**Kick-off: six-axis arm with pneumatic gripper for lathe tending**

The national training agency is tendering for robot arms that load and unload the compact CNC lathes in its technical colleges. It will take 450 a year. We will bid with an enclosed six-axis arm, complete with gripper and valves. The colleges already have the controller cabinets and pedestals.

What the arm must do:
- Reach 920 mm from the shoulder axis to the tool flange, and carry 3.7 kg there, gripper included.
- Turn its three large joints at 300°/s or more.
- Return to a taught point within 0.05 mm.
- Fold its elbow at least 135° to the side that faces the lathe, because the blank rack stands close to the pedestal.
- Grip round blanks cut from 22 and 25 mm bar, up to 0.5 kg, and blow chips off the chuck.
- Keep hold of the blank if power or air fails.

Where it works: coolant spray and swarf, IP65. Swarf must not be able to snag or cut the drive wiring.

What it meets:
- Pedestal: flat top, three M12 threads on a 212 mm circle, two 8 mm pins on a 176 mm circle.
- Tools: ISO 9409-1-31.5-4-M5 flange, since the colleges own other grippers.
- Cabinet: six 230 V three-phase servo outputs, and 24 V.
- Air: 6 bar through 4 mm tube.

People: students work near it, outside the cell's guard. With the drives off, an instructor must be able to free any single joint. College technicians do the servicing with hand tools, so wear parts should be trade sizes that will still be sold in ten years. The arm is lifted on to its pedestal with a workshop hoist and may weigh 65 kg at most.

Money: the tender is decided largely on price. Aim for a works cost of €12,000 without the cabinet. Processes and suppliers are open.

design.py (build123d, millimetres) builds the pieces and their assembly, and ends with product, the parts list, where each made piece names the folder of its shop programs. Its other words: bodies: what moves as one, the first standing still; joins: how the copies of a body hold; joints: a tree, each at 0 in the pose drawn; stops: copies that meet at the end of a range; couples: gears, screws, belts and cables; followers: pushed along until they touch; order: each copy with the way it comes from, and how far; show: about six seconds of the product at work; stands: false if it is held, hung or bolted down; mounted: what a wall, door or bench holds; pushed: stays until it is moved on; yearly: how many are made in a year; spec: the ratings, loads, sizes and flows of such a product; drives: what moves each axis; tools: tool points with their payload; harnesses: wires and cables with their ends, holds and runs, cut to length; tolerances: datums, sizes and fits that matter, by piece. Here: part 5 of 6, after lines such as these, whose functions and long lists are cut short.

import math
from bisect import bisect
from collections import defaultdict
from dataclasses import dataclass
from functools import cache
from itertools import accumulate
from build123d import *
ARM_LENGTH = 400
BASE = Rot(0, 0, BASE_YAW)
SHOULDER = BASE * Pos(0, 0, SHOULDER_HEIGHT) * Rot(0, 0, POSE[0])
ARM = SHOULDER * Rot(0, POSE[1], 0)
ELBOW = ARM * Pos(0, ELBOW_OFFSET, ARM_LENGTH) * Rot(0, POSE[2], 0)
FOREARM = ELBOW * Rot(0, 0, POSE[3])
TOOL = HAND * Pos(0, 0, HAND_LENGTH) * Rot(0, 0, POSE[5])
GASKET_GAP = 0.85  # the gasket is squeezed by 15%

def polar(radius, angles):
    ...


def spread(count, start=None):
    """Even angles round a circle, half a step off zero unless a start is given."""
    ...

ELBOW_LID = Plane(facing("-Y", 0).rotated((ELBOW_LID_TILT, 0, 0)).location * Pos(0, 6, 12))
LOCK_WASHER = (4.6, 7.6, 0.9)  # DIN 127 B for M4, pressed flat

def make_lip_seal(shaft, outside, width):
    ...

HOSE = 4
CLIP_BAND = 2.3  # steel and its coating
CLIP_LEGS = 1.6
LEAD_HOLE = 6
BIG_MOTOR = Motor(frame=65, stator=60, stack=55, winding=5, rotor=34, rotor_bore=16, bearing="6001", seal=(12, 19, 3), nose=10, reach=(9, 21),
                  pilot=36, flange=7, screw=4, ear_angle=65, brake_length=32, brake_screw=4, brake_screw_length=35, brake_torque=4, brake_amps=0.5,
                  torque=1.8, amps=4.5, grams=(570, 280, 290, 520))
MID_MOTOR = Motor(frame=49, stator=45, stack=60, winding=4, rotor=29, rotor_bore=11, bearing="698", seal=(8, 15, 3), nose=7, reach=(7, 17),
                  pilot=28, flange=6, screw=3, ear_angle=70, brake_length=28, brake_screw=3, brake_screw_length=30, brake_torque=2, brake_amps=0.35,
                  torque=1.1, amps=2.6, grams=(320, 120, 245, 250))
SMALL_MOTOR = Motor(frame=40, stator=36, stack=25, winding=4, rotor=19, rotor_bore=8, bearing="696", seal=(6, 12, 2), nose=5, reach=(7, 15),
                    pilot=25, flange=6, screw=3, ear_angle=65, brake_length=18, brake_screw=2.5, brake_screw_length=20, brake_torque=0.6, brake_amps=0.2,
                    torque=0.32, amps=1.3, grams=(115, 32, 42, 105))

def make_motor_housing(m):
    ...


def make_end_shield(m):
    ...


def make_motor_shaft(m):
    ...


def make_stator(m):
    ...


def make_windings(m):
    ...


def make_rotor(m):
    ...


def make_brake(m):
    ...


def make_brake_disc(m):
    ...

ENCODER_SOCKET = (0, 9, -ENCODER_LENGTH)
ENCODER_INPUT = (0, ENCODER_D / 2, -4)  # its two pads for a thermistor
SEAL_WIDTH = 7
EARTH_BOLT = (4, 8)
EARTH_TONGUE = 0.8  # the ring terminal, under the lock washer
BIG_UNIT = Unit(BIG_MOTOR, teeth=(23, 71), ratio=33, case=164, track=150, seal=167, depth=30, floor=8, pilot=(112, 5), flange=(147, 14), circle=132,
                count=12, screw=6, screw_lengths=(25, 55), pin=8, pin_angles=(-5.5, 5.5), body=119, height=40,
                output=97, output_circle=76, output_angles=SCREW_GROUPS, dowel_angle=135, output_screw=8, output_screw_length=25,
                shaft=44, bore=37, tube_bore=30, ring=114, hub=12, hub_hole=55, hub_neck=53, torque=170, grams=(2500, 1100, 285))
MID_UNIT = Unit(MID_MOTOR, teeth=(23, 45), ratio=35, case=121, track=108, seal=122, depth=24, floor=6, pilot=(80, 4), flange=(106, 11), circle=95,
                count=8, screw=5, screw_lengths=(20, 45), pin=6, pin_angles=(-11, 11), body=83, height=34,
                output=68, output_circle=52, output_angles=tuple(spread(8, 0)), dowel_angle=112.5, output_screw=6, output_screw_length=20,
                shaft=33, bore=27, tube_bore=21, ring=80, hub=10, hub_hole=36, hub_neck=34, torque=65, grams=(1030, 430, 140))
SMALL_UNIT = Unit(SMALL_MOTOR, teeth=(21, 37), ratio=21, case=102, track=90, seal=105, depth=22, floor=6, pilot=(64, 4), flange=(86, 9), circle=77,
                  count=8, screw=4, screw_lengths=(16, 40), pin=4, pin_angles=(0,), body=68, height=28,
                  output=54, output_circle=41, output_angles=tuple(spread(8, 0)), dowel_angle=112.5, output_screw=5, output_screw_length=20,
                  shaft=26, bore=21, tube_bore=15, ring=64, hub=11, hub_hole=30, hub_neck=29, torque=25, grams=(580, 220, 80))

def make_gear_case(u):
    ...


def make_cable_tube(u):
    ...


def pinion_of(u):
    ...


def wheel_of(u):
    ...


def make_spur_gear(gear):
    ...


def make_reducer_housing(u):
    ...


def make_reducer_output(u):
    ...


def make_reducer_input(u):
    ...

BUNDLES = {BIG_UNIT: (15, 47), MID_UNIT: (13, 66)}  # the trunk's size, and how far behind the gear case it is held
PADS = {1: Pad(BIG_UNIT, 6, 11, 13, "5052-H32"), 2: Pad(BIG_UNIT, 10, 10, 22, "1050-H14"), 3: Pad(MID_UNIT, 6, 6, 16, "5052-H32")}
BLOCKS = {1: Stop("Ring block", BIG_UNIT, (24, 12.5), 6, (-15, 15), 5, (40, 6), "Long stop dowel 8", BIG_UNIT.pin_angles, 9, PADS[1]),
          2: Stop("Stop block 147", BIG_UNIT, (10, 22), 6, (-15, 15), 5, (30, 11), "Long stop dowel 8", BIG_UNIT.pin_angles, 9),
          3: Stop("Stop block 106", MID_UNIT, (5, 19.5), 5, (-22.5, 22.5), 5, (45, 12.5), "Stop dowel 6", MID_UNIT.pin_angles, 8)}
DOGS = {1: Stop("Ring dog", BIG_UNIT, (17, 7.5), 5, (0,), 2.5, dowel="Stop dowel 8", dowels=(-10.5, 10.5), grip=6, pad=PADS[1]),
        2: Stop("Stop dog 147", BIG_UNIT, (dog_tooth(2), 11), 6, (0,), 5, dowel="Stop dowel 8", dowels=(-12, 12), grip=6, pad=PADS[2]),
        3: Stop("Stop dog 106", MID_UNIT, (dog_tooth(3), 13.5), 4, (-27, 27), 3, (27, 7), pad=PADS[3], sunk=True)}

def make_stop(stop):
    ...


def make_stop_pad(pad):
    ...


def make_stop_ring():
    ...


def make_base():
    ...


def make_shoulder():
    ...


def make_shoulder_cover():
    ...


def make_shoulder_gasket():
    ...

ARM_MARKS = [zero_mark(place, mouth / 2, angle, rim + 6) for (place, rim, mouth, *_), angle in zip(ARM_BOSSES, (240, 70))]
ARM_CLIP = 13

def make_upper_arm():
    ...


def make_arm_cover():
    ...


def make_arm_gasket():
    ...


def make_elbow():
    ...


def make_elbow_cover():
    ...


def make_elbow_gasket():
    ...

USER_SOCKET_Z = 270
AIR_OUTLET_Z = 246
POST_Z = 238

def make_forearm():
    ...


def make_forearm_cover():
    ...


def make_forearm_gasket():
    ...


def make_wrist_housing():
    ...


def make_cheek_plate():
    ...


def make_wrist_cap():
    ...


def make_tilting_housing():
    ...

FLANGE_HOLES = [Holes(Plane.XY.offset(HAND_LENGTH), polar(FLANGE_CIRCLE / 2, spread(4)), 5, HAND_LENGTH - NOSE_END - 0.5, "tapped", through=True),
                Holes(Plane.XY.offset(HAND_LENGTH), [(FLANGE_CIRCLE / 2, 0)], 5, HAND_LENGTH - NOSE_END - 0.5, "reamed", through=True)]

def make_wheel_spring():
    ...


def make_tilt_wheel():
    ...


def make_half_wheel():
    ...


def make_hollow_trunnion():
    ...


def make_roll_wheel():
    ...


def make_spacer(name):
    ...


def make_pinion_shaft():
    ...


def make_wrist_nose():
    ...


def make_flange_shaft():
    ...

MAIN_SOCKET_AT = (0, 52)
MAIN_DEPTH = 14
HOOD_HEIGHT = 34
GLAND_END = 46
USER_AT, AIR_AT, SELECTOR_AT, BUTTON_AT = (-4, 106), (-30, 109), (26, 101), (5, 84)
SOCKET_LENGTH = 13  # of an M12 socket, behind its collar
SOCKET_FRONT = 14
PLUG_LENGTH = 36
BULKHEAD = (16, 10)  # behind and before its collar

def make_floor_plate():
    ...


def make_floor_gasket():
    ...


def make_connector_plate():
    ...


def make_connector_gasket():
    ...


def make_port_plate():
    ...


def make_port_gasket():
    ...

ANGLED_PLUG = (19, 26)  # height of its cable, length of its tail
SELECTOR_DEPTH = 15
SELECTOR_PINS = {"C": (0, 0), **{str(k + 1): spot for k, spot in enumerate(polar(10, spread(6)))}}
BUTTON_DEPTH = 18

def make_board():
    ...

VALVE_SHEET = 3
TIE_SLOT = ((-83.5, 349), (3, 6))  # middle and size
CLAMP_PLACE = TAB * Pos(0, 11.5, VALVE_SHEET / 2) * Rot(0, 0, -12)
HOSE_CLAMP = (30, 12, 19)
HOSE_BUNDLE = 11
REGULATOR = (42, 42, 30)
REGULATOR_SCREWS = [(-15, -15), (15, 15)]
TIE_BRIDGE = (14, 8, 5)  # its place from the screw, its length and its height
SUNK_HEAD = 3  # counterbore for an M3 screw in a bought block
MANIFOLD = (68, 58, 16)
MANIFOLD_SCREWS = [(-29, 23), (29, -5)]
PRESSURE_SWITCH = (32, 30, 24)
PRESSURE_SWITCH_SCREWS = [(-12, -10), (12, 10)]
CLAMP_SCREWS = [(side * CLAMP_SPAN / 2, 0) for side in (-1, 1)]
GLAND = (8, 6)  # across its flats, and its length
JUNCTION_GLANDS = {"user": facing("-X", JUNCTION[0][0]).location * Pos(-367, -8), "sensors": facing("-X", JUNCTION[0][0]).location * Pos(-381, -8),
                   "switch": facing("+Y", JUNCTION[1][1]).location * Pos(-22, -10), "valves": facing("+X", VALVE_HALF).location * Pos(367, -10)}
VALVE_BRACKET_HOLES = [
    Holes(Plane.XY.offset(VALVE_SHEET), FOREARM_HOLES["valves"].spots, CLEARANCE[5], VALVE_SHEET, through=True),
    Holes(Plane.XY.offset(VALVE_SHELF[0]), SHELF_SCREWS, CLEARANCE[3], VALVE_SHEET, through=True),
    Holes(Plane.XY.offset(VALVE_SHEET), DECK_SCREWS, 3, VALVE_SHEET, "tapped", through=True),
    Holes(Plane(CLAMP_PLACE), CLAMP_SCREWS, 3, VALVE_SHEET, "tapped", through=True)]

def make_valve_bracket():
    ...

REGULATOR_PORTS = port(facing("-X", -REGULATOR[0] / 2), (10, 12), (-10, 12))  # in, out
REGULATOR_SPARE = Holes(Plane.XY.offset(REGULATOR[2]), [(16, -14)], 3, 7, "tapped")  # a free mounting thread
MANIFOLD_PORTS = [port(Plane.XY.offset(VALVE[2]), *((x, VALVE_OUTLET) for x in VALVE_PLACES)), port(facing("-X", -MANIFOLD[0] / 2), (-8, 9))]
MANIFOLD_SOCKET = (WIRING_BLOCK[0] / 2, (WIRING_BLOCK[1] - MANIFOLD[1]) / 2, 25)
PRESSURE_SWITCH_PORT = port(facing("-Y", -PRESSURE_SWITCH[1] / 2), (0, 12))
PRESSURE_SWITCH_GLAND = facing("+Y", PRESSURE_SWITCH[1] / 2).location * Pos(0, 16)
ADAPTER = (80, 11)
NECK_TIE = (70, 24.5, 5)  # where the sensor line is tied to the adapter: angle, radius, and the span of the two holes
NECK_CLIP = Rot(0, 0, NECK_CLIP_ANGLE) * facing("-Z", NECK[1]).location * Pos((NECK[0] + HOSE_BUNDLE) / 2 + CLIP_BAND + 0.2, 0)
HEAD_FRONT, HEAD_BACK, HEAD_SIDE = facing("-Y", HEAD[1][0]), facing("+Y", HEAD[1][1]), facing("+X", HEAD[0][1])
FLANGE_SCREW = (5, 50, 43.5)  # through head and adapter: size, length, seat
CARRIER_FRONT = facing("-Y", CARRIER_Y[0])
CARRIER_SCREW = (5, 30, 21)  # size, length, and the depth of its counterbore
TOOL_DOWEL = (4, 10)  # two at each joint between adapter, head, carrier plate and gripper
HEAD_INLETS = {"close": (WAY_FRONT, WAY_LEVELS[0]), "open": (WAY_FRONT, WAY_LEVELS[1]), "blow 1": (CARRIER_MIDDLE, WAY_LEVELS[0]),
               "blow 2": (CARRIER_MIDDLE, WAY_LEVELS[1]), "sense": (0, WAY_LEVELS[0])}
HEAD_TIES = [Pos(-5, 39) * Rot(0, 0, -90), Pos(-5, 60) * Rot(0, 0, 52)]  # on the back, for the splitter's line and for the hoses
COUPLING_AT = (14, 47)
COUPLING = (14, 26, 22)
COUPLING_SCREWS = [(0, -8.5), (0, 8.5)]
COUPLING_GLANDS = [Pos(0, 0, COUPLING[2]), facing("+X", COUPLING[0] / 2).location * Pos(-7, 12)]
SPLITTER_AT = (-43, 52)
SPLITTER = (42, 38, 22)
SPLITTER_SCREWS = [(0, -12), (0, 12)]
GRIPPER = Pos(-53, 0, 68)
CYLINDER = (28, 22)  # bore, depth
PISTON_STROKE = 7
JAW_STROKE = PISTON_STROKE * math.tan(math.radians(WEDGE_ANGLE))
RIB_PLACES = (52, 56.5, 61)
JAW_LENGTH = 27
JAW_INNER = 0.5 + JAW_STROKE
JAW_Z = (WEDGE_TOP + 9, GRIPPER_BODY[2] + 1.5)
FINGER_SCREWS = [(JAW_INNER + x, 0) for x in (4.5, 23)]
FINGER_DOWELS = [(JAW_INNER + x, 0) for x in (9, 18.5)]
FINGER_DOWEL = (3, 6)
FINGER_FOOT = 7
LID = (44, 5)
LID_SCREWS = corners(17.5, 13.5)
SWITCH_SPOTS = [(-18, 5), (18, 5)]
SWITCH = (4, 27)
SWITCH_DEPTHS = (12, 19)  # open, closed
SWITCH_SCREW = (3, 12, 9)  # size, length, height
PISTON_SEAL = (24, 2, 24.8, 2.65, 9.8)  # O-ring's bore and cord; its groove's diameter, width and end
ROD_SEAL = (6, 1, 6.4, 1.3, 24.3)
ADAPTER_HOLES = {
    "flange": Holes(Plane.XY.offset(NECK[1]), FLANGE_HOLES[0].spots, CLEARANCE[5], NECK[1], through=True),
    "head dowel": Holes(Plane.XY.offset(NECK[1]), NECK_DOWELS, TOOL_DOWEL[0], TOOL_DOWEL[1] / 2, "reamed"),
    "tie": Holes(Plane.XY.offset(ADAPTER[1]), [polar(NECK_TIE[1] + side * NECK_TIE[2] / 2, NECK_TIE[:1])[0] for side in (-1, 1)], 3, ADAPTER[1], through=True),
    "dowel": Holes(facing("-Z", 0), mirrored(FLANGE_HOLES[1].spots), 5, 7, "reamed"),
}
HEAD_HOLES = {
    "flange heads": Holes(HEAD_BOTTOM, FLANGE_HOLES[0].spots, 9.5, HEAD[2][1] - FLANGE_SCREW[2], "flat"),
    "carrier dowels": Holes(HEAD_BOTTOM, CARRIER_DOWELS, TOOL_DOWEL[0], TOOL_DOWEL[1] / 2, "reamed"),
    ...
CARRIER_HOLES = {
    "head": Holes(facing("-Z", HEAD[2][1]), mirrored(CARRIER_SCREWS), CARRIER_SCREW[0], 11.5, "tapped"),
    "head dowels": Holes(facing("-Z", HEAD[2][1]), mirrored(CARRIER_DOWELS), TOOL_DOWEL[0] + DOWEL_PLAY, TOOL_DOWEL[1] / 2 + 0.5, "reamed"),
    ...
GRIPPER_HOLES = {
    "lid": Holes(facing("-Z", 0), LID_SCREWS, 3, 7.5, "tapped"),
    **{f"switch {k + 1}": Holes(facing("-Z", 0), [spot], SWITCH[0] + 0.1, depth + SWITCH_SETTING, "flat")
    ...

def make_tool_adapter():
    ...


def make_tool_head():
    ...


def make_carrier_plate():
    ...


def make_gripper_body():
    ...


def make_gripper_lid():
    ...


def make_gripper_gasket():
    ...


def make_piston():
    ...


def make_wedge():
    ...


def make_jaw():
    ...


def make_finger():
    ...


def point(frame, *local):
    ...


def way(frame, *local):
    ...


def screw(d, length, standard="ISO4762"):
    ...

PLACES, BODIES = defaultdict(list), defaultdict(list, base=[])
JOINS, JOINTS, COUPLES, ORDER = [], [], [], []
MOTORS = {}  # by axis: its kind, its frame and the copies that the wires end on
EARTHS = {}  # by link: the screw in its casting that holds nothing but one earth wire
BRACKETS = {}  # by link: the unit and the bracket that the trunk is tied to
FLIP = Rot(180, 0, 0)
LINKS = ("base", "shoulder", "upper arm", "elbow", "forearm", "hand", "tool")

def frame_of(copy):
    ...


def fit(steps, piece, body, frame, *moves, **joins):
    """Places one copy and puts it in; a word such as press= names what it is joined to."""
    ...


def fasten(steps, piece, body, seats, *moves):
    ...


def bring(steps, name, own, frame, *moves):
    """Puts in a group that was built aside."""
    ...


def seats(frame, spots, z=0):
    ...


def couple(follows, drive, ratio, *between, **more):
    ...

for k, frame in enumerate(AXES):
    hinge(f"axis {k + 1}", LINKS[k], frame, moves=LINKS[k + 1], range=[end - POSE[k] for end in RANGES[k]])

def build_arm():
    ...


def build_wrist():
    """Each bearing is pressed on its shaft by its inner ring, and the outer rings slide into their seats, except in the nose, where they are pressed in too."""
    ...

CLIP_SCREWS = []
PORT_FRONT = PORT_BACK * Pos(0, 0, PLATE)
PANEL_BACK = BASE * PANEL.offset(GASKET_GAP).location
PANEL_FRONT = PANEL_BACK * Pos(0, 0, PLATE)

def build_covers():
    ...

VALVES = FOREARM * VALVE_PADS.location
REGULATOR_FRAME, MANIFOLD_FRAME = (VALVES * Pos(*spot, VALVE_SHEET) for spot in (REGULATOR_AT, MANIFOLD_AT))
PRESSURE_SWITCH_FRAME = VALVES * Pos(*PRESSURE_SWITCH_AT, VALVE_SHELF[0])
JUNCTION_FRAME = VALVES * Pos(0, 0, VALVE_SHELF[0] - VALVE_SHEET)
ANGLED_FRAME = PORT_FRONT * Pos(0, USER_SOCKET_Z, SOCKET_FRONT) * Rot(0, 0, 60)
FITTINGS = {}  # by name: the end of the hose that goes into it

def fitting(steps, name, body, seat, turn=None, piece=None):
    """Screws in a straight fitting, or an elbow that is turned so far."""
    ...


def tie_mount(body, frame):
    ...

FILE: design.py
def build_valves():
    fit(ORDER, "Valve bracket", "forearm", VALVES, 30)
    fasten(ORDER, screw(5, 10, "ISO7380"), "forearm", seats(VALVES, VALVE_BRACKET_HOLES[0].spots, VALVE_SHEET))
    own = []
    regulator = fit(own, "Regulator", "forearm", REGULATOR_FRAME, 30)
    fit(own, "Regulator knob", "forearm", REGULATOR_FRAME, 30, press=regulator)
    bring(ORDER, "regulator", own, REGULATOR_FRAME, 30)
    fasten(ORDER, screw(3, 30), "forearm", seats(REGULATOR_FRAME, REGULATOR_SCREWS, REGULATOR[2] - SUNK_HEAD))
    tie_mount("forearm", REGULATOR_FRAME * REGULATOR_SPARE.seats()[0])
    fit(ORDER, "Valve manifold", "forearm", MANIFOLD_FRAME, 70)
    fasten(ORDER, screw(3, 20), "forearm", seats(MANIFOLD_FRAME, MANIFOLD_SCREWS, MANIFOLD[2]))
    for name, seat in zip(("regulator in", "regulator out"), REGULATOR_PORTS.seats()):
        fitting(ORDER, name, "forearm", REGULATOR_FRAME * seat)
    fitting(ORDER, "manifold in", "forearm", MANIFOLD_FRAME * MANIFOLD_PORTS[1].seats()[0])  # at the nozzle's valves; the check valve past them keeps the grip if the air fails
    for line, seat in zip(AIR_LINES, MANIFOLD_PORTS[0].seats()):
        fitting(ORDER, f"valve {line}", "forearm", MANIFOLD_FRAME * seat, -90)
    fit(ORDER, "Junction box", "forearm", JUNCTION_FRAME, (80, 0, 0))
    fit(ORDER, "Pressure switch", "forearm", PRESSURE_SWITCH_FRAME, 30)
    fasten(ORDER, screw(3, 30), "forearm", seats(PRESSURE_SWITCH_FRAME, PRESSURE_SWITCH_SCREWS, PRESSURE_SWITCH[2] - SUNK_HEAD))
    fitting(ORDER, "valve sense", "forearm", PRESSURE_SWITCH_FRAME * PRESSURE_SWITCH_PORT.seats()[0])
    fit(ORDER, "Hose clamp", "forearm", VALVES * CLAMP_PLACE, 30)
    fasten(ORDER, screw(3, 25), "forearm", seats(VALVES * CLAMP_PLACE, CLAMP_SCREWS, HOSE_CLAMP[2]))
    fit(ORDER, "Angled plug", "forearm", ANGLED_FRAME, 30)


# Without current the first line stays under pressure, so a stop keeps the grip. Two feed the nozzle, and the last brings the grip's pressure back to its switch.
AIR_LINES = tuple(HEAD_INLETS)
COUPLING_FRAME = TOOL * HEAD_SIDE.location * Pos(*COUPLING_AT)
GRIP = TOOL * GRIPPER
SPLITTER_FRAME = TOOL * CARRIER_FRONT.location * Pos(*SPLITTER_AT)

def build_gripper():
    steps, jaws, own = [], [], []
    fit(steps, "Gripper body", "tool", GRIP, 20)
    wedge = fit(jaws, "Wedge", "piston", GRIP, 20)
    JOINTS.append({"name": "grip", "type": "slide", "on": "tool", "moves": "piston", "at": point(GRIP, 0, 0, CYLINDER[1]),
                   "axis": way(GRIP, 0, 0, 1), "range": [0, PISTON_STROKE]})
    sides = {"jaw 1": GRIP, "jaw 2": GRIP * Rot(0, 0, 180)}
    for name, frame in sides.items():
        jaw = fit(jaws, "Jaw", name, frame, (0, 30, 0))
        JOINTS.append({"name": name, "type": "slide", "on": "tool", "moves": name, "at": point(frame, JAW_INNER + JAW_LENGTH / 2, 0, RIB_PLACES[1]),
                       "axis": way(frame, -1, 0, 0), "range": [0, JAW_STROKE]})
        couple(name, "grip", JAW_STROKE / PISTON_STROKE, jaw, wedge)
    bring(steps, "jaws", jaws, GRIP, (80, 0, 0))
    piston = fit(own, "Piston", "piston", GRIP, 20)
    fit(own, "Piston magnet", "piston", GRIP * Pos(0, 0, 3), -20, glue=piston)
    for piece, (_, _, _, width, end) in (("Piston seal", PISTON_SEAL), ("Rod seal", ROD_SEAL)):
        fit(own, piece, "piston", GRIP * Pos(0, 0, end - width / 2), 40)
    bring(steps, "piston", own, GRIP, -50)
    lid = GRIP * FLIP
    fit(steps, "Gripper gasket", "tool", lid, 20)
    fit(steps, "Gripper lid", "tool", lid * Pos(0, 0, GASKET_GAP), 20)
    fasten(steps, screw(3, 12), "tool", seats(lid, LID_SCREWS, GASKET_GAP + LID[1]))
    for k, (spot, depth) in enumerate(zip(SWITCH_SPOTS, SWITCH_DEPTHS), 1):
        fit(steps, "Piston switch", "tool", lid * Pos(*spot, -depth), 40)
        fit(steps, screw(*SWITCH_SCREW[:2], "ISO4026"), "tool", GRIP * GRIPPER_HOLES[f"switch screw {k}"].seats()[0], 30)
    for line, seat in zip(AIR_LINES, GRIPPER_HOLES["ports"].seats()):
        fitting(steps, f"gripper {line}", "tool", GRIP * seat, 180, "Throttle")
    for name, frame in sides.items():
        own = []
        finger = fit(own, "Finger", name, frame, 20)
        for seat in seats(frame, FINGER_DOWELS, JAW_Z[1] - FINGER_DOWEL[1] / 2):
            fit(own, "Finger dowel", name, seat, -20, press=finger)
        bring(steps, finger.lower(), own, frame, 20)
        fasten(steps, screw(3, 12), name, seats(frame, FINGER_SCREWS, JAW_Z[1] + FINGER_FOOT))
    return steps


def build_tool():
    on_head = lambda name, depth=0: [TOOL * seat for seat in HEAD_HOLES[name].seats(depth)]
    own = []
    adapter = fit(own, "Tool adapter", "tool", TOOL, 20)
    fit(own, "Tool dowel", "tool", TOOL * Pos(*FLANGE_HOLES[1].spots[0], -5), -20, press=adapter)
    for seat in ADAPTER_HOLES["head dowel"].seats(TOOL_DOWEL[1] / 2):
        fit(own, "Carrier dowel", "tool", TOOL * seat, 20, press=adapter)
    bring(ORDER, "adapter", own, TOOL, 20)
    own, carrier = [], []
    head = fit(own, "Tool head", "tool", TOOL, 20)
    for seat in on_head("carrier dowels", TOOL_DOWEL[1] / 2):
        fit(own, "Carrier dowel", "tool", seat, 20, press=head)
    plate = fit(carrier, "Carrier plate", "tool", TOOL, 20)
    for seat in CARRIER_HOLES["gripper dowels"].reversed().seats(TOOL_DOWEL[1] / 2):
        fit(carrier, "Carrier dowel", "tool", TOOL * seat, 20, press=plate)
    bring(own, "carrier", carrier, TOOL, 20)
    fasten(own, screw(*CARRIER_SCREW[:2]), "tool", on_head("carrier heads", CARRIER_SCREW[2]))
    fit(own, f"Harness clip {HOSE_BUNDLE}", "tool", TOOL * NECK_CLIP, 20)  # the hoses are threaded through it later
    fasten(own, screw(5, 10, "ISO7380"), "tool", on_head("clip", -CLIP_LEGS))
    bring(ORDER, "tool frame", own, TOOL, 30)
    fasten(ORDER, screw(*FLANGE_SCREW[:2]), "tool", seats(TOOL, FLANGE_HOLES[0].spots, FLANGE_SCREW[2]), 180)
    for line, seat in zip(AIR_LINES, on_head("inlets")):
        fitting(ORDER, f"tool {line}", "tool", seat)
    for line, seat in zip(AIR_LINES, on_head("outlets")):
        fitting(ORDER, f"head {line}", "tool", seat)
    fasten(ORDER, "Port plug", "tool", on_head("plugs"), 30)
    fasten(ORDER, "Test nipple", "tool", on_head("nipples"), 30)
    fasten(ORDER, "Nozzle", "tool", on_head("nozzle"), 70)
    for tie in HEAD_TIES:
        tie_mount("tool", TOOL * HEAD_BACK.location * tie)
    for piece, frame, spots, height in (("Line coupling", COUPLING_FRAME, COUPLING_SCREWS, COUPLING[2]), ("Sensor splitter", SPLITTER_FRAME, SPLITTER_SCREWS, SPLITTER[2])):
        fit(ORDER, piece, "tool", frame, 30)
        fasten(ORDER, screw(3, 25), "tool", seats(frame, spots, height - SUNK_HEAD))
    bring(ORDER, "gripper", build_gripper(), GRIP, (0, 80, 0))
    fasten(ORDER, screw(4, 45), "tool", [GRIP * seat for seat in GRIPPER_HOLES["mounts"].seats()])


build_arm()
build_wrist()
build_covers()
build_valves()
build_tool()


# ---------------------------------------------------------------- wiring
# The controller stands in a cabinet of its own; its stop circuit cuts the drives and the brake line. The first five come through the main socket:
#   drives, 230 V three-phase from six amplifiers: axes 1 and 2 4.5 A, axis 3 2.6 A, axes 4 to 6 1.3 A; trunk, then each motor's plug
#   brake line, 24 V 5 A from the safety board, 2 A drawn: brake board J1, fuse F1 (2.5 A), a diode and a suppressor to each brake, J2, trunk, each motor's plug
#   auxiliary, 24 V 2 A, 0.7 A drawn: brake board J1, fuse F2 (1 A), release button (J4), selector (J3), one brake; and encoder board J7, fuse F1 (0.75 A)
#   position line: encoder board J7; from there 5 V, RS-485 and the screen to each encoder (J1 to J6), which also reads its winding's thermistor
#   earth: from the main socket to the forearm, unbroken but for a crimped splice in each link; from each splice one tail to a screw of its own in
#     the link's casting, and one through each motor's plug to its stator
#   user line, 24 V from the controller's outputs and inputs: base socket, trunk, forearm socket, junction box, four valves, the pressure switch and two piston switches
#   air, 6 bar: base bulkhead, trunk, forearm bulkhead, regulator, manifold, its check valve, the gripper's valves, tool head, throttles, gripper;
#     and from before that check valve the nozzle's valves, tool head and nozzle
# Across each joint the wires lie loose and greased in a slack braid, so that each twists on its own; they are tied with the joint at mid-travel.
# Axis 4 turns furthest. There the trunk is free for 660 mm: 200 lie on the axis, and in the forearm it makes one open turn round the axis, which winds
# and unwinds. Even if all 270 degrees went into twist, that would be 410 a metre; these wires bear 500.
# The three phases of each motor are twisted together; a screen round them is left out
HARNESSES = []
PHASE_WIRE = {BIG_MOTOR: "AWG18", MID_MOTOR: "AWG22", SMALL_MOTOR: "AWG24"}
INSULATION = "flex PTFE 600 V"  # fine-stranded, for torsion
EARTH_WIRE = f"AWG18 green-yellow {INSULATION}"
USER_CORES = [("USER 24V", "brown"), ("USER 0V", "blue"), ("CLOSE", "white"), ("OPEN", "green"), ("BLOW", "yellow"), ("IS OPEN", "grey"), ("IS CLOSED", "pink"),
              ("GRIP AIR", "red")]
MAIN_FRAME = PANEL_FRONT * Pos(*MAIN_SOCKET_AT)
EARTH_SCREW = EARTHS["forearm"]  # the trunk goes in after it, before the wrist
DOWNWARD = (0, 0, -1)
COIL = (36, 190, 22)  # radius, start, pitch


def harness(name, ends, runs, holds=None, **more):
    HARNESSES.append({"name": name, "ends": ends, "holds": holds or {}, "runs": runs, **more})


def end(on, by, frame, at, out=(0, 0, 1), row=(1, 0, 0), **more):
    row = (0, 1, 0) if out[0] and row[0] else row
    return {"on": on, "by": by, "at": point(frame, *at), "out": way(frame, *out), "row": way(frame, *row), **more}


def via(frame, *points):
    return [point(frame, *p) for p in points]


def hold(frame, at, along, **more):
    return {"at": point(frame, *at), "along": way(frame, *along), **more}


def clipped(number):
    clip = f"Harness clip {ARM_CLIP}-{number}"
    return hold(frame_of(clip), (0, 0, ARM_CLIP / 2 + CLIP_BAND), (0, 1, 0), by=clip, after=CLIP_SCREWS[number - 1])


def tied(link):
    u, bracket = BRACKETS[link]
    size, behind = BUNDLES[u]
    return hold(frame_of(bracket), ((size - u.bore) / 2 + 0.5, 0, -u.depth - behind), (0, 0, 1), tie=bracket)


def earth_ring(link, frame, out):
    head = frame_of(EARTHS[link])
    return {"on": EARTHS[link], "by": f"ring M{EARTH_BOLT[0]}", "at": point(head, 0, 0, -LOCK_WASHER[2] - EARTH_TONGUE), "out": way(frame, *out), "row": way(head, 0, 0, 1)}


def splice(link, frame, at, along):
    return hold(frame, at, along, by="splice", body=link)


def coil():
    radius, start, pitch = COIL
    return [(*polar(radius, [180 + angle])[0], start + pitch * angle / 360) for angle in range(0, 361, 60)]


def hose(start, stop, colour="blue"):
    return {"kind": f"{colour} PU hose", "d": HOSE, "from": start, "to": stop}


def user_cable(start, stop, cores=range(8), kind="8x0.14 black robot cable", d=4.9, pins=None):
    pins = pins or [str(k + 1) for k in cores]
    return {"kind": kind, "d": d, "from": start, "to": stop, "cores": [[USER_CORES[k][0], str(k + 1), pin, USER_CORES[k][1], 0.15] for k, pin in zip(cores, pins)]}


def position_cable(start, stop, axis, supply="+5V", pins="12345"):
    """Supply, one RS-485 pair and the screen."""
    cores = zip((supply, "GND", f"A{axis}", f"B{axis}", "PE"), pins, "12345", ("red", "black", "white", "blue", "drain"))
    size = {"kind": "4x0.05 screened robot cable", "d": 2.8} if axis else {"kind": "4x0.08 screened cable"}
    return {**size, "from": start, "to": stop, "cores": [[*core, 0.1 if axis else 0.2] for core in cores]}


def motor_wires(axis):
    """Net, wire and current at the six pins of a motor's plug."""
    m = MOTORS[axis]["kind"]
    stator = zip((f"U{axis}", f"V{axis}", f"W{axis}", "PE"), ("brown", "black", "grey", "green-yellow"), (m.amps, m.amps, m.amps, 0))
    return [*((net, f"{PHASE_WIRE[m]} {colour} {INSULATION}", amps) for net, colour, amps in stator),
            *((net, f"AWG26 {colour} {INSULATION}", m.brake_amps) for net, colour in ((f"BRK{axis}", "red"), ("GND", "blue")))]


PLUG_ANGLES = {1: 135, 2: 135, 3: 50, 4: 50, 5: 60, 6: 60}  # where each motor's plug is tied to its brake; the tie isn't listed
PLUG_HEIGHTS = {1: 7, 2: 1, 3: 1, 4: -1.5, 5: -1.5, 6: -1.5}  # from the back of the brake
MOTOR_LEADS = {BIG_MOTOR: (62, 48, 80), MID_MOTOR: (52, 38, 68), SMALL_MOTOR: (42, 32, 55)}  # of the winding, the brake and the thermistor


def motor_plug(axis, side, mate):
    motor = MOTORS[axis]
    at = (motor["kind"].stator / 2 + 4, 0, motor["kind"].brake_end + PLUG_HEIGHTS[axis])
    return end(motor["brake"], "Micro-Fit 2x3", motor["frame"] * Rot(0, 0, PLUG_ANGLES[axis]), at, (0, 0, side), (0, 1, 0),
               mates=mate, keyed="numbered sleeves", fitted_in_place=True)


def wire_motors():
    for axis, motor in MOTORS.items():
        m, frame = motor["kind"], motor["frame"]
        y, z = m.frame / 2, m.stack_end - LEAD_HOLE / 2
        leads = lambda spots: {str(k): point(frame, across, y, z + along) for k, (across, along) in enumerate(spots, 1)}
        ends = {"winding": end(motor["windings"], "lead", frame, (0, y, z), (0, 1, 0), pins=leads(polar(1.9, spread(6)))),
                "brake": end(motor["brake"], "solder", frame, (0, m.stator / 2, m.back - 10), (0, 1, 0), pitch=3),
                "plug": motor_plug(axis, 1, f"Trunk.motor {axis}"),
                "encoder": end(motor["encoder"], "solder", frame_of(motor["encoder"]), ENCODER_INPUT, (0, 1, 0), pitch=2)}
        wires = [[net, f"winding.{k}" if k < 5 else f"brake.{k - 4}", f"plug.{k}", *wire] for k, (net, *wire) in enumerate(motor_wires(axis), 1)]
        wires += [[f"{net}{axis}", f"winding.{4 + k}", f"encoder.{k}", "AWG28 white PTFE 600 V", 0.01] for k, net in enumerate(("HEAT+", "HEAT-"), 1)]
        bight, aside = (polar(y + 8, [angle])[0] for angle in ((90 + PLUG_ANGLES[axis]) / 2, 90 + math.copysign(20, 90 - PLUG_ANGLES[axis])))
        runs = [["winding", MOTOR_LEADS[m][0], point(frame, *bight, m.shield), "plug"], ["brake", MOTOR_LEADS[m][1], point(frame, *bight, m.back), "plug"],
                ["winding", MOTOR_LEADS[m][2], point(frame, *aside, m.back - 10), "encoder"]]
        harness(f"Motor {axis}", ends, runs, wires=wires, after=motor["encoder"])


def wire_trunk():
    pins = {str(k + 1): point(MAIN_FRAME, 5 * (k % 6 - 2.5), 5 * (k // 6 - 1.5), -MAIN_DEPTH) for k in range(24)}
    pins["PE"] = point(MAIN_FRAME, 19, 0, -MAIN_DEPTH)
    ends = {"main": end("Main socket-1", "solder", MAIN_FRAME, (0, 0, -MAIN_DEPTH), DOWNWARD, pins=pins, amps=10),
            "uplink": {"board": "Encoder board-1", "ref": "J7"}, "supply": {"board": "Brake board-1", "ref": "J1"}, "brakes": {"board": "Brake board-1", "ref": "J2"},
            "user in": end("User socket-2", "solder", PANEL_FRONT, (*USER_AT, -SOCKET_LENGTH), DOWNWARD, pitch=1.3),
            "user out": end("User socket-1", "solder", PORT_FRONT, (0, USER_SOCKET_Z, -SOCKET_LENGTH), DOWNWARD, pitch=1.3),
            "air in": end("Bulkhead fitting-2", "fitting", PANEL_FRONT, (*AIR_AT, -BULKHEAD[0]), DOWNWARD),
            "air out": end("Bulkhead fitting-1", "fitting", PORT_FRONT, (0, AIR_OUTLET_Z, -BULKHEAD[0]), DOWNWARD),
            "base earth": earth_ring("base", BASE, (0, 0, 1)), "base splice": splice("base", BASE, (-62, -32, 48), (-1, 0, 0)),
            "shoulder earth": earth_ring("shoulder", SHOULDER, (-1, 0, 0)), "shoulder splice": splice("shoulder", SHOULDER, (34, 44, -14), (1, -0.3, 0)),
            "upper arm earth": earth_ring("upper arm", ARM, (0, 0, -1)), "upper arm splice": splice("upper arm", ARM, (20, 192, 200), (0, 0, 1)),
            "elbow earth": earth_ring("elbow", ELBOW * ELBOW_LID.location, (0, 1, 0)), "elbow splice": splice("elbow", ELBOW, (2, 42, -30), (0, -1, 0)),
            "forearm earth": earth_ring("forearm", FOREARM, (0, 0, 1)), "forearm splice": splice("forearm", FOREARM, (32, 8, 244), (0, 1, 0))}
    holds = {"porch": hold(BASE, (-50, -3, 54), (1, -0.1, 0.1)), "boards": hold(BASE, (-11, 0, 92), (0, 0, 1)),
             "base": tied("base"), "shoulder": tied("shoulder"), "arm foot": clipped(1), "arm head": clipped(2), "elbow": tied("elbow"),
             "forearm": hold(FOREARM, (3, -28, POST_Z - 9), (1, 0, 0.35), tie="Tie post-1")}
    braided = lambda *run: {"via": list(run), "cover": "braid"}
    # The leads to the connector plate and the port plate let each come 50 off.
    runs = [["main", 42, "porch", 108, *via(BASE, (-24, -24, 50), (-2, -24, 62)), "boards", 22, "base"],
            braided("base", 340, *via(SHOULDER, (0, 0, -205), (0, 0, -140), (0, -22, -70), (0, -12, -22)), "shoulder"),
            braided("shoulder", 310, *via(ARM, (0, 80, 0), (0, 146, 0), (0, 190, 22), (0, 202, 70)), "arm foot"),
            braided("arm foot", 135, "arm head"),
            braided("arm head", 305, *via(ARM, (0, 214, 345), (0, 206, 386), (0, 176, ARM_LENGTH), (0, 120, ARM_LENGTH)), "elbow"),
            braided("elbow", 660, *via(ELBOW, (6, -8, 0), (12, -40, -14), (10, -32, -44), (2, -6, -42), (0, 0, -16), (0, 0, 100), (0, 0, 164), (-6, 14, 184), *coil()),
                    "forearm"),
            ["porch", 100, *via(BASE, (-20, 4, 62), (-26, 26, 60)), "uplink"],
            ["porch", 70, *via(BASE, (-32, -30, 62), (-38, -36, 50)), "supply"],
            ["boards", 75, *via(BASE, (-18, -12, 55)), "brakes"],
            ["boards", 145, *via(BASE, (-26, 4, 68), (-44, -4, 84), (-42, -4, 118), (-66, 4, 112)), "user in"],
            ["boards", 155, *via(BASE, (-16, 20, 70), (-24, 46, 84), (-42, 44, 110), (-66, 31, 110)), "air in"],
            ["porch", 60, *via(BASE, (-36, -14, 50), (-44, -30, 48)), "base splice", 41, *via(BASE, (-86, -32, 48)), "base earth"],
            ["boards", 110, *via(BASE, (-6, 2, 55), (2, 4, 30), (15, 16, 24)), "motor 1"],
            ["shoulder", 50, *via(SHOULDER, (8, 46, -13)), "shoulder splice", 125, *via(SHOULDER, (58, 26, -10), (48, -4, 4), (38, -24, 20)), "shoulder earth"],
            ["shoulder", 190, *via(SHOULDER, (14, 46, -4), (28, 20, 0), (24, -45, 0), (24, -64, 12)), "motor 2"],
            ["shoulder", 270, *via(SHOULDER, (-25, 58, 0), (-50, 30, 4), (-35, -50, 0), (-12, -80, 22)), "encoder 2"],
            ["arm foot", 75, "upper arm splice", 60, "upper arm earth"],
            ["elbow", 65, *via(ELBOW, (4, 58, -16)), "elbow splice", 44, *via(ELBOW, (0, 20, -38)), "elbow earth"],
            ["elbow", 120, *via(ELBOW, (-8, -20, 12), (-22, -36, 34)), "motor 3"],
            ["elbow", 135, *via(ELBOW, (12, -15, -12), (-12, -42, -4)), "encoder 3"],
            ["elbow", 100, *via(ELBOW, (20, 6, -4), (38, 26, 2)), "motor 4"],
            ["elbow", 205, *via(ELBOW, (8, -5, -22), (30, 5, -48), (42, 18, -20)), "encoder 4"],
            ["forearm", 65, *via(FOREARM, (28, -18, 236)), "forearm splice", 65, *via(FOREARM, (16, 38, 244)), "forearm earth"],
            ["forearm", 145, *via(FOREARM, (22, -18, 238), (8, -2, 256), (-22, 4, 266), (-6, 28, 270)), "user out"],
            ["forearm", 135, *via(FOREARM, (24, -14, 236), (6, 0, 242), (-22, 8, 244), (-8, 26, 246)), "air out"]]
    splices = [f"{link} splice.1" for link in LINKS[:5]]
    wires = [["PE", a, b, EARTH_WIRE] for a, b in zip(["main.PE", *splices], splices)]
    wires += [["PE", a, f"{link} earth.1", EARTH_WIRE] for a, link in zip(splices, LINKS)]
    wires += [[net, f"main.{18 + k}", f"supply.{k}", f"AWG22 {colour} PTFE 600 V", amps]
              for k, (net, colour, amps) in enumerate((("FREE", "orange", 2), ("GND", "blue", 2), ("+24V", "red", 0.5)), 1)]
    wires += [[net, f"user in.{k}", f"user out.{k}", f"AWG28 {colour} {INSULATION}", 0.15] for k, (net, colour) in enumerate(USER_CORES, 1)]
    cables = [hose("air in", "air out"), position_cable("main", "uplink", 0, "+24V", ("21", "22", "23", "24", "PE"))]
    for axis, motor in MOTORS.items():
        ends[f"motor {axis}"] = motor_plug(axis, -1, f"Motor {axis}.plug")
        sources = [*(f"main.{3 * axis - k}" for k in (2, 1, 0)), f"{motor['body']} splice.1", f"brakes.{2 * axis - 1}", f"brakes.{2 * axis}"]
        wires += [[net, source, f"motor {axis}.{k}", *wire] for k, (source, (net, *wire)) in enumerate(zip(sources, motor_wires(axis)), 1)]
        pair = {f"channel {axis}": {"board": "Encoder board-1", "ref": f"J{axis}", "keyed": "numbered sleeves"},
                f"encoder {axis}": end(motor["encoder"], "JST GH 5", frame_of(motor["encoder"]), ENCODER_SOCKET, DOWNWARD, keyed="numbered sleeves")}
        if axis == 1:
            harness("Encoder 1", pair, [["channel 1", 95, *via(BASE, (6, 28, 42), (18, 6, 36), (36, 4, 23)), "encoder 1"]], after=EARTH_SCREW,
                    cables=[position_cable(*pair, axis)])
            continue
        ends.update(pair)
        runs.append(["boards", 90 if axis < 4 else 80, f"channel {axis}"])
        cables.append(position_cable(*pair, axis))
    runs += [["forearm", 115, *via(FOREARM, (26, -16, 234), (20, 8, 242), (-2, -2, 248), (4, -26, 254)), "motor 5"],
             ["forearm", 115, *via(FOREARM, (28, -16, 233), (24, 18, 238), (2, 22, 246), (4, 6, 256)), "motor 6"],
             ["forearm", 135, *via(FOREARM, (24, -14, 236), (12, 10, 242), (-10, 0, 250), (2, -20, 262)), "encoder 5"],
             ["forearm", 135, *via(FOREARM, (28, -14, 235), (20, 16, 238), (-4, 18, 250), (6, 22, 266)), "encoder 6"]]
    harness("Trunk", ends, runs, holds, wires=wires, cables=cables, after=EARTH_SCREW)


def wire_panel():
    selector = PANEL_BACK * Pos(*SELECTOR_AT, -SELECTOR_DEPTH)
    lugs = {name: point(selector, x, y, 0) for name, (x, y) in SELECTOR_PINS.items()}
    harness("Selector", {"board": {"board": "Brake board-1", "ref": "J3"}, "switch": end("Brake selector-1", "solder", selector, (0, 0, 0), DOWNWARD, pins=lugs)},
            [["board", 175, *via(BASE, (-6, -54, 70), (-22, -48, 126), (-58, -28, 110)), "switch"]], after=EARTH_SCREW,
            wires=[["HAND" if lug == "C" else f"BRK{lug}", f"board.{k}", f"switch.{lug}", "AWG26 violet", 0.5] for k, lug in enumerate("C654321", 1)])
    harness("Button", {"board": {"board": "Brake board-1", "ref": "J4"},
                       "switch": end("Release button-1", "solder", PANEL_FRONT, (*BUTTON_AT, -BUTTON_DEPTH), DOWNWARD, pitch=4)},
            [["board", 155, *via(BASE, (-30, -52, 65), (-45, -25, 100), (-62, -5, 90)), "switch"]], after=EARTH_SCREW,
            wires=[[net, f"board.{k}", f"switch.{k}", "AWG26 red", 0.5] for k, net in enumerate(("SERVICE", "HAND"), 1)])


def lead(name, first, second, length, points, cable):
    """One cable or hose from end to end."""
    harness(name, {"a": first, "b": second}, [["a", length, *points, "b"]], cables=[cable])


def glanded(copy, frame, seat):
    return end(copy, "mould", frame * seat, (0, 0, GLAND[1]))


def junction(name):
    return glanded("Junction box-1", JUNCTION_FRAME, JUNCTION_GLANDS[name])


def on_mount(number, d):
    mount = f"Tie mount-{number}"
    return hold(frame_of(mount), (0, TIE_BRIDGE[0], TIE_BRIDGE[2] + d / 2), (0, 1, 0), tie=mount)


def wire_valves():
    outlet = end("Bulkhead fitting-1", "fitting", frame_of("Bulkhead fitting-1"), (0, 0, BULKHEAD[1]))
    lead("Air supply", outlet, FITTINGS["regulator in"], 140, via(FOREARM, (-25, 96, 242), (-64, 68, 232)), hose("a", "b"))
    lead("Valve supply", FITTINGS["regulator out"], FITTINGS["manifold in"], 118, via(VALVES, (-56, 254, 12), (-75, 284, 9)), hose("a", "b"))
    lead("User line", end("User socket-1", "M12 8", ANGLED_FRAME, (ANGLED_PLUG[1], 0, ANGLED_PLUG[0]), (1, 0, 0), drawn="Angled plug-1"),
         junction("user"), 165, via(VALVES, (-98, 322, -10), (-92, 342, 28), (-62, 362, 42)), user_cable("a", "b"))
    lead("Valve line", junction("valves"), end("Valve manifold-1", "M8 4", MANIFOLD_FRAME, MANIFOLD_SOCKET, (1, 0, 0), exit=way(VALVES, 0, 1, -0.6)),
         135, via(VALVES, (60, 358, 36), (58, 335, 18), (44, 312, 12)), user_cable("a", "b", (1, 2, 3, 4), "4x0.14 grey cable", 3.6, "1234"))
    lead("Pressure line", glanded("Pressure switch-1", PRESSURE_SWITCH_FRAME, PRESSURE_SWITCH_GLAND), junction("switch"), 52, via(VALVES, (16, 413, 56)),
         user_cable("a", "b", (0, 1, 7), "3x0.08 black cable", 2.6))


def wire_wrist():
    """Both lines pass behind the wrist and lie on the tool's neck, where they wind and unwind. The sensor line is loose wires in a sleeve."""
    (x, y), (slot, _) = TIE_SLOT
    holds = {"arm": hold(VALVES, (x - slot - 1, y, -2.5), (0, 1, 0), tie="Valve bracket-1"),
             "neck": hold(TOOL * Rot(0, 0, NECK_TIE[0]), (NECK_TIE[1], 0, ADAPTER[1] + 2.5), (0, -1, 0), tie="Tool adapter-1")}
    bow = via(FOREARM, (-55, 88, 377), (-44, 78, 462), (-40, 24, 520), (4, 10, 561), (53, 0, 556), (83, 12, 519), (86, 30, 486))
    groove = via(TOOL, (16, 17, 13.5), (21, 8, 14), (19, 1, 18), (17.5, 0, 24), (17.5, 0, 32), (22, 0, 36.5), (34, 0, 36.5))
    runs = [["a", 155, *via(VALVES, (-48, 378, 42), (-54, 352, 32), (-56, 322, 14), (-64, 314, -2), (-80, 322, -7)), "arm"], ["arm", 405, *bow, "neck"],
            ["neck", 120, *groove, *via(TOOL, (60, 1, 37), (72, 7, 42)), "b"]]
    harness("Sensor line", {"a": junction("sensors"), "b": glanded("Line coupling-1", COUPLING_FRAME, COUPLING_GLANDS[0])},
            [{"via": run, "cover": "sleeve"} for run in runs], holds,
            wires=[[USER_CORES[k][0], f"a.{pin}", f"b.{pin}", f"AWG22 {USER_CORES[k][1]} {INSULATION}", 0.15] for pin, k in enumerate((0, 1, 5, 6), 1)])
    ends = {f"{part} {line}": FITTINGS[f"{part} {line}"] for part in ("valve", "tool") for line in AIR_LINES}
    holds = {"regulator": on_mount(1, HOSE_BUNDLE), "clamp": hold(VALVES * CLAMP_PLACE, (0, 0, HOSE_CLAMP[2] / 2), (0, 1, 0), by="Hose clamp-1"),
             "neck": hold(TOOL * NECK_CLIP, (0, 0, HOSE_BUNDLE / 2 + CLIP_BAND), (0, 1, 0), by=f"Harness clip {HOSE_BUNDLE}-1"),
             "head": on_mount(3, HOSE_BUNDLE)}
    arch = via(FOREARM, (-84, 68, 417), (-57, 64, 464), (-10, 52, 495), (44, 50, 488), (81, 55, 445), (92, 48, 429), (92, 5, 429), (91, -16, 433))
    dive = [point(TOOL * Rot(0, 0, angle), 28.5, 0, z) for angle, z in ((-86, 26), (-100, 29), (-118, 35), (-137, 39), (-158, 42), (-178, 45))]
    runs = [{"via": ["regulator", 232, *via(VALVES, (20, 221, 43), (-6, 220, 41), (-40, 256, 32), (-76, 325, 13)), "clamp"], "cover": "white ties"},
            {"via": ["clamp", 385, *arch, "neck"], "cover": "white ties"},
            {"via": ["neck", 134, *dive, *via(TOOL, (-28, 17, 49), (-16, 30, 51)), "head"], "cover": "braid"}]
    for (line, (y, z)), first, last in zip(HEAD_INLETS.items(), (68, 72, 78, 87, 116), (130, 134, 118, 122, 100)):
        rise = via(VALVES, (11, 322, 74), (22, 284, 56)) if line == "sense" else []
        runs += [[f"valve {line}", first, *rise, "regulator"], ["head", last, *via(TOOL, (44, 28, z + 26), (64 - y / 4, (y + 28) / 2, z + 22)), f"tool {line}"]]
    harness("Tool air", ends, runs, holds, cables=[hose(f"valve {line}", f"tool {line}") for line in AIR_LINES])


def wire_tool():
    splitter = lambda at, out: end("Sensor splitter-1", "mould", SPLITTER_FRAME, at, out)
    ends = {"a": glanded("Line coupling-1", COUPLING_FRAME, COUPLING_GLANDS[1]), "b": splitter((-SPLITTER[0] / 2, -4, 10), (-1, 0, 0))}
    harness("Splitter line", ends, [["a", 80, *via(TOOL, (28, 48, 41)), "head", 155, *via(TOOL, (-60, 24, 44), (-92, -4, 46), (-90, -32, 48)), "b"]],
            {"head": on_mount(2, 3.6)}, cables=[user_cable("a", "b", (0, 1, 5, 6), "4x0.14 black cable", 3.6)])
    for k, (colour, x, length, points) in enumerate((("orange", -15, 125, ((-80, -5, 20), (-70, -22, -8))), ("black", -7, 80, ((-35, -4, 34), (-42, -20, 18))))):
        switch = f"Piston switch-{k + 1}"
        lead(f"Switch {k + 1}", end(switch, "lead", frame_of(switch), (0, 0, SWITCH[1])), splitter((x, -SPLITTER[1] / 2, 8), (0, -1, 0)),
             length, via(TOOL, *points), user_cable("a", "b", (0, 1, 5 + k), f"3x0.08 {colour} cable", 2.6))
    ways = (("black", 200, ((-8, 24, 110), (-50, 46, 88), (-92, 44, 72))), ("blue", 210, ((-4, 12, 122), (-48, 46, 108), (-92, 44, 90))))
    for line, (colour, length, points) in zip(AIR_LINES, ways):
        lead(f"Gripper {line}", FITTINGS[f"head {line}"], FITTINGS[f"gripper {line}"], length, via(TOOL, *points), hose("a", "b", colour))


def wire_supplies():
    """The three lines from the cell."""
    away = lambda at, out: {"by": "open", "at": point(PANEL_FRONT, *at), "out": way(PANEL_FRONT, *out)}
    lead("Air main", end("Bulkhead fitting-2", "fitting", PANEL_FRONT, (*AIR_AT, BULKHEAD[1])), away((-40, 40, 72), (0, 1, 0.3)),
         140, via(PANEL_FRONT, (-36, 122, 50), (-40, 100, 78)), hose("a", "b"))
    lead("User main", end("User socket-2", "M12 8", PANEL_FRONT, (*USER_AT, SOCKET_FRONT + PLUG_LENGTH), drawn="User plug-1"), away((0, 30, 80), (0, 1, 0)),
         95, via(PANEL_FRONT, (-3, 95, 73)), user_cable("a", "b", kind="8x0.14 grey cable"))
    lead("Controller cable", end("Main plug-1", "mould", frame_of("Main plug-1"), (GLAND_END, 0, HOOD_HEIGHT / 2), (1, 0, 0)), away((110, 44, 43), (-1, 0.25, 0)),
         65, [], {"kind": "black hybrid cable", "d": 13, "from": "a", "to": "b"})


wire_motors()
wire_trunk()
wire_panel()
wire_valves()
wire_wrist()
wire_tool()
wire_supplies()

if __name__ == "__main__":
    assembly = Compound(children=[
        *[at * make_base() for at in PLACES["Base"]],  # Base
        *[at * make_shoulder() for at in PLACES["Shoulder"]],  # Shoulder
        *[at * make_shoulder_cover() for at in PLACES["Shoulder cover"]],  # Shoulder cover
        *[at * make_upper_arm() for at in PLACES["Upper arm"]],  # Upper arm
        *[at * make_arm_cover() for at in PLACES["Arm cover"]],  # Arm cover
        *[at * make_elbow() for at in PLACES["Elbow"]],  # Elbow
        *[at * make_elbow_cover() for at in PLACES["Elbow cover"]],  # Elbow cover
        *[at * make_forearm() for at in PLACES["Forearm"]],  # Forearm
        *[at * make_forearm_cover() for at in PLACES["Forearm cover"]],  # Forearm cover
        *[at * make_floor_gasket() for at in PLACES["Floor gasket"]],  # Floor gasket
        *[at * make_connector_gasket() for at in PLACES["Connector gasket"]],  # Connector gasket
        *[at * make_shoulder_gasket() for at in PLACES["Shoulder gasket"]],  # Shoulder gasket
        *[at * make_arm_gasket() for at in PLACES["Arm gasket"]],  # Arm gasket
        *[at * make_elbow_gasket() for at in PLACES["Elbow gasket"]],  # Elbow gasket
        *[at * make_forearm_gasket() for at in PLACES["Forearm gasket"]],  # Forearm gasket
        *[at * make_port_gasket() for at in PLACES["Port gasket"]],  # Port gasket
        *[at * make_gripper_gasket() for at in PLACES["Gripper gasket"]],  # Gripper gasket
        *[at * make_floor_plate() for at in PLACES["Floor plate"]],  # Floor plate
        *[at * make_port_plate() for at in PLACES["Port plate"]],  # Port plate
        *[at * make_valve_bracket() for at in PLACES["Valve bracket"]],  # Valve bracket
        *[at * make_connector_plate() for at in PLACES["Connector plate"]],  # Connector plate
        *[at * make_wrist_housing() for at in PLACES["Wrist housing"]],  # Wrist housing
        *[at * make_tool_adapter() for at in PLACES["Tool adapter"]],  # Tool adapter
        *[at * make_tool_head() for at in PLACES["Tool head"]],  # Tool head
        *[at * make_wrist_cap() for at in PLACES["Wrist cap"]],  # Wrist cap
        *[at * make_cheek_plate() for at in PLACES["Cheek plate"]],  # Cheek plate
        *[at * make_carrier_plate() for at in PLACES["Carrier plate"]],  # Carrier plate
        *[at * make_gripper_body() for at in PLACES["Gripper body"]],  # Gripper body
        *[at * make_gripper_lid() for at in PLACES["Gripper lid"]],  # Gripper lid
        *[at * make_tilting_housing() for at in PLACES["Tilting housing"]],  # Tilting housing
        *[at * make_wrist_nose() for at in PLACES["Wrist nose"]],  # Wrist nose
        *[at * make_flange_shaft() for at in PLACES["Flange shaft"]],  # Flange shaft
        *[at * make_piston() for at in PLACES["Piston"]],  # Piston
        *[at * make_tilt_wheel() for at in PLACES["Tilt wheel"]],  # Tilt wheel
        *[at * make_roll_wheel() for at in PLACES["Roll wheel"]],  # Roll wheel
        *[at * make_half_wheel() for at in PLACES["Half wheel"]],  # Half wheel
        *[at * make_pinion_shaft() for at in PLACES["Pinion shaft"]],  # Pinion shaft
        *[at * make_hollow_trunnion() for at in PLACES["Hollow trunnion"]],  # Hollow trunnion
        *[at * make_wheel_spring() for at in PLACES["Wheel spring"]],  # Wheel spring
        *[at * make_spacer("Cross spacer") for at in PLACES["Cross spacer"]],  # Cross spacer
        *[at * make_spacer("Flange spacer") for at in PLACES["Flange spacer"]],  # Flange spacer
        *[at * make_jaw() for at in PLACES["Jaw"]],  # Jaw
        *[at * make_finger() for at in PLACES["Finger"]],  # Finger
        *[at * make_wedge() for at in PLACES["Wedge"]],  # Wedge
        *[at * make_board() for at in PLACES["Encoder board"]],  # Encoder board
        *[at * make_board() for at in PLACES["Brake board"]],  # Brake board
        *[at * make_gear_case(BIG_UNIT) for at in PLACES["Gear case 147"]],  # Gear case 147
        *[at * make_cable_tube(BIG_UNIT) for at in PLACES["Cable tube 147"]],  # Cable tube 147
        *[at * make_end_shield(BIG_MOTOR) for at in PLACES["End shield 65"]],  # End shield 65
        *[at * make_motor_housing(BIG_MOTOR) for at in PLACES["Motor housing 65"]],  # Motor housing 65
        *[at * make_motor_shaft(BIG_MOTOR) for at in PLACES["Motor shaft 65"]],  # Motor shaft 65
        *[at * make_spur_gear(wheel_of(BIG_UNIT)) for at in PLACES["Input wheel 147"]],  # Input wheel 147
        *[at * make_spur_gear(pinion_of(BIG_UNIT)) for at in PLACES["Input pinion 147"]],  # Input pinion 147
        *[at * make_stator(BIG_MOTOR) for at in PLACES["Stator 65"]],  # Stator 65
        *[at * make_windings(BIG_MOTOR) for at in PLACES["Windings 65"]],  # Windings 65
        *[at * make_rotor(BIG_MOTOR) for at in PLACES["Rotor 65"]],  # Rotor 65
        *[at * make_brake(BIG_MOTOR) for at in PLACES["Brake 65"]],  # Brake 65

        *[at * make_brake_disc(BIG_MOTOR) for at in PLACES["Brake disc 65"]],  # Brake disc 65
        *[at * make_reducer_housing(BIG_UNIT) for at in PLACES["Reducer housing 147"]],  # Reducer housing 147
        *[at * make_reducer_output(BIG_UNIT) for at in PLACES["Reducer output 147"]],  # Reducer output 147
        *[at * make_reducer_input(BIG_UNIT) for at in PLACES["Reducer input 147"]],  # Reducer input 147
        *[at * make_lip_seal(BIG_UNIT.track, BIG_UNIT.seal, SEAL_WIDTH) for at in PLACES["Joint seal 147"]],  # Joint seal 147
        *[at * make_lip_seal(BIG_UNIT.tube, BIG_UNIT.hub_hole, SEAL_WIDTH) for at in PLACES["Tube seal 147"]],  # Tube seal 147
        *[at * make_lip_seal(*BIG_MOTOR.seal) for at in PLACES["Motor seal 65"]],  # Motor seal 65
        *[at * make_gear_case(MID_UNIT) for at in PLACES["Gear case 106"]],  # Gear case 106
        *[at * make_cable_tube(MID_UNIT) for at in PLACES["Cable tube 106"]],  # Cable tube 106
        *[at * make_end_shield(MID_MOTOR) for at in PLACES["End shield 49"]],  # End shield 49
        *[at * make_motor_housing(MID_MOTOR) for at in PLACES["Motor housing 49"]],  # Motor housing 49
        *[at * make_motor_shaft(MID_MOTOR) for at in PLACES["Motor shaft 49"]],  # Motor shaft 49
        *[at * make_spur_gear(wheel_of(MID_UNIT)) for at in PLACES["Input wheel 106"]],  # Input wheel 106
        *[at * make_spur_gear(pinion_of(MID_UNIT)) for at in PLACES["Input pinion 106"]],  # Input pinion 106
        *[at * make_stator(MID_MOTOR) for at in PLACES["Stator 49"]],  # Stator 49
        *[at * make_windings(MID_MOTOR) for at in PLACES["Windings 49"]],  # Windings 49
        *[at * make_rotor(MID_MOTOR) for at in PLACES["Rotor 49"]],  # Rotor 49
        *[at * make_brake(MID_MOTOR) for at in PLACES["Brake 49"]],  # Brake 49
        *[at * make_brake_disc(MID_MOTOR) for at in PLACES["Brake disc 49"]],  # Brake disc 49
        *[at * make_reducer_housing(MID_UNIT) for at in PLACES["Reducer housing 106"]],  # Reducer housing 106
        *[at * make_reducer_output(MID_UNIT) for at in PLACES["Reducer output 106"]],  # Reducer output 106
        *[at * make_reducer_input(MID_UNIT) for at in PLACES["Reducer input 106"]],  # Reducer input 106
        *[at * make_lip_seal(MID_UNIT.track, MID_UNIT.seal, SEAL_WIDTH) for at in PLACES["Joint seal 106"]],  # Joint seal 106
        *[at * make_lip_seal(MID_UNIT.tube, MID_UNIT.hub_hole, SEAL_WIDTH) for at in PLACES["Tube seal 106"]],  # Tube seal 106
        *[at * make_lip_seal(*MID_MOTOR.seal) for at in PLACES["Motor seal 49"]],  # Motor seal 49
        *[at * make_gear_case(SMALL_UNIT) for at in PLACES["Gear case 86"]],  # Gear case 86
        *[at * make_cable_tube(SMALL_UNIT) for at in PLACES["Cable tube 86"]],  # Cable tube 86
        *[at * make_end_shield(SMALL_MOTOR) for at in PLACES["End shield 40"]],  # End shield 40
        *[at * make_motor_housing(SMALL_MOTOR) for at in PLACES["Motor housing 40"]],  # Motor housing 40
        *[at * make_motor_shaft(SMALL_MOTOR) for at in PLACES["Motor shaft 40"]],  # Motor shaft 40
        *[at * make_spur_gear(wheel_of(SMALL_UNIT)) for at in PLACES["Input wheel 86"]],  # Input wheel 86
        *[at * make_spur_gear(pinion_of(SMALL_UNIT)) for at in PLACES["Input pinion 86"]],  # Input pinion 86
        *[at * make_stator(SMALL_MOTOR) for at in PLACES["Stator 40"]],  # Stator 40
        *[at * make_windings(SMALL_MOTOR) for at in PLACES["Windings 40"]],  # Windings 40
        *[at * make_rotor(SMALL_MOTOR) for at in PLACES["Rotor 40"]],  # Rotor 40
        *[at * make_brake(SMALL_MOTOR) for at in PLACES["Brake 40"]],  # Brake 40
        *[at * make_brake_disc(SMALL_MOTOR) for at in PLACES["Brake disc 40"]],  # Brake disc 40
        *[at * make_brake(SMALL_MOTOR) for at in PLACES["Brake 40 light"]],  # Brake 40 light
        *[at * make_brake_disc(SMALL_MOTOR) for at in PLACES["Brake disc 40 light"]],  # Brake disc 40 light
        *[at * make_reducer_housing(SMALL_UNIT) for at in PLACES["Reducer housing 86"]],  # Reducer housing 86
        *[at * make_reducer_output(SMALL_UNIT) for at in PLACES["Reducer output 86"]],  # Reducer output 86
        *[at * make_reducer_input(SMALL_UNIT) for at in PLACES["Reducer input 86"]],  # Reducer input 86
        *[at * make_lip_seal(SMALL_UNIT.track, SMALL_UNIT.seal, SEAL_WIDTH) for at in PLACES["Joint seal 86"]],  # Joint seal 86
        *[at * make_lip_seal(SMALL_UNIT.tube, SMALL_UNIT.hub_hole, SEAL_WIDTH) for at in PLACES["Tube seal 86"]],  # Tube seal 86
        *[at * make_lip_seal(*SMALL_MOTOR.seal) for at in PLACES["Motor seal 40"]],  # Motor seal 40
        *[at * make_stop(BLOCKS[1]) for at in PLACES["Ring block"]],  # Ring block
        *[at * make_stop(DOGS[1]) for at in PLACES["Ring dog"]],  # Ring dog
        *[at * make_stop_ring() for at in PLACES["Stop ring"]],  # Stop ring
        *[at * make_stop(BLOCKS[2]) for at in PLACES["Stop block 147"]],  # Stop block 147
        *[at * make_stop(DOGS[2]) for at in PLACES["Stop dog 147"]],  # Stop dog 147
        *[at * make_stop(BLOCKS[3]) for at in PLACES["Stop block 106"]],  # Stop block 106
        *[at * make_stop(DOGS[3]) for at in PLACES["Stop dog 106"]],  # Stop dog 106
        *[at * make_stop_pad(PADS[1]) for at in PLACES["Stop pad 1"]],  # Stop pad 1
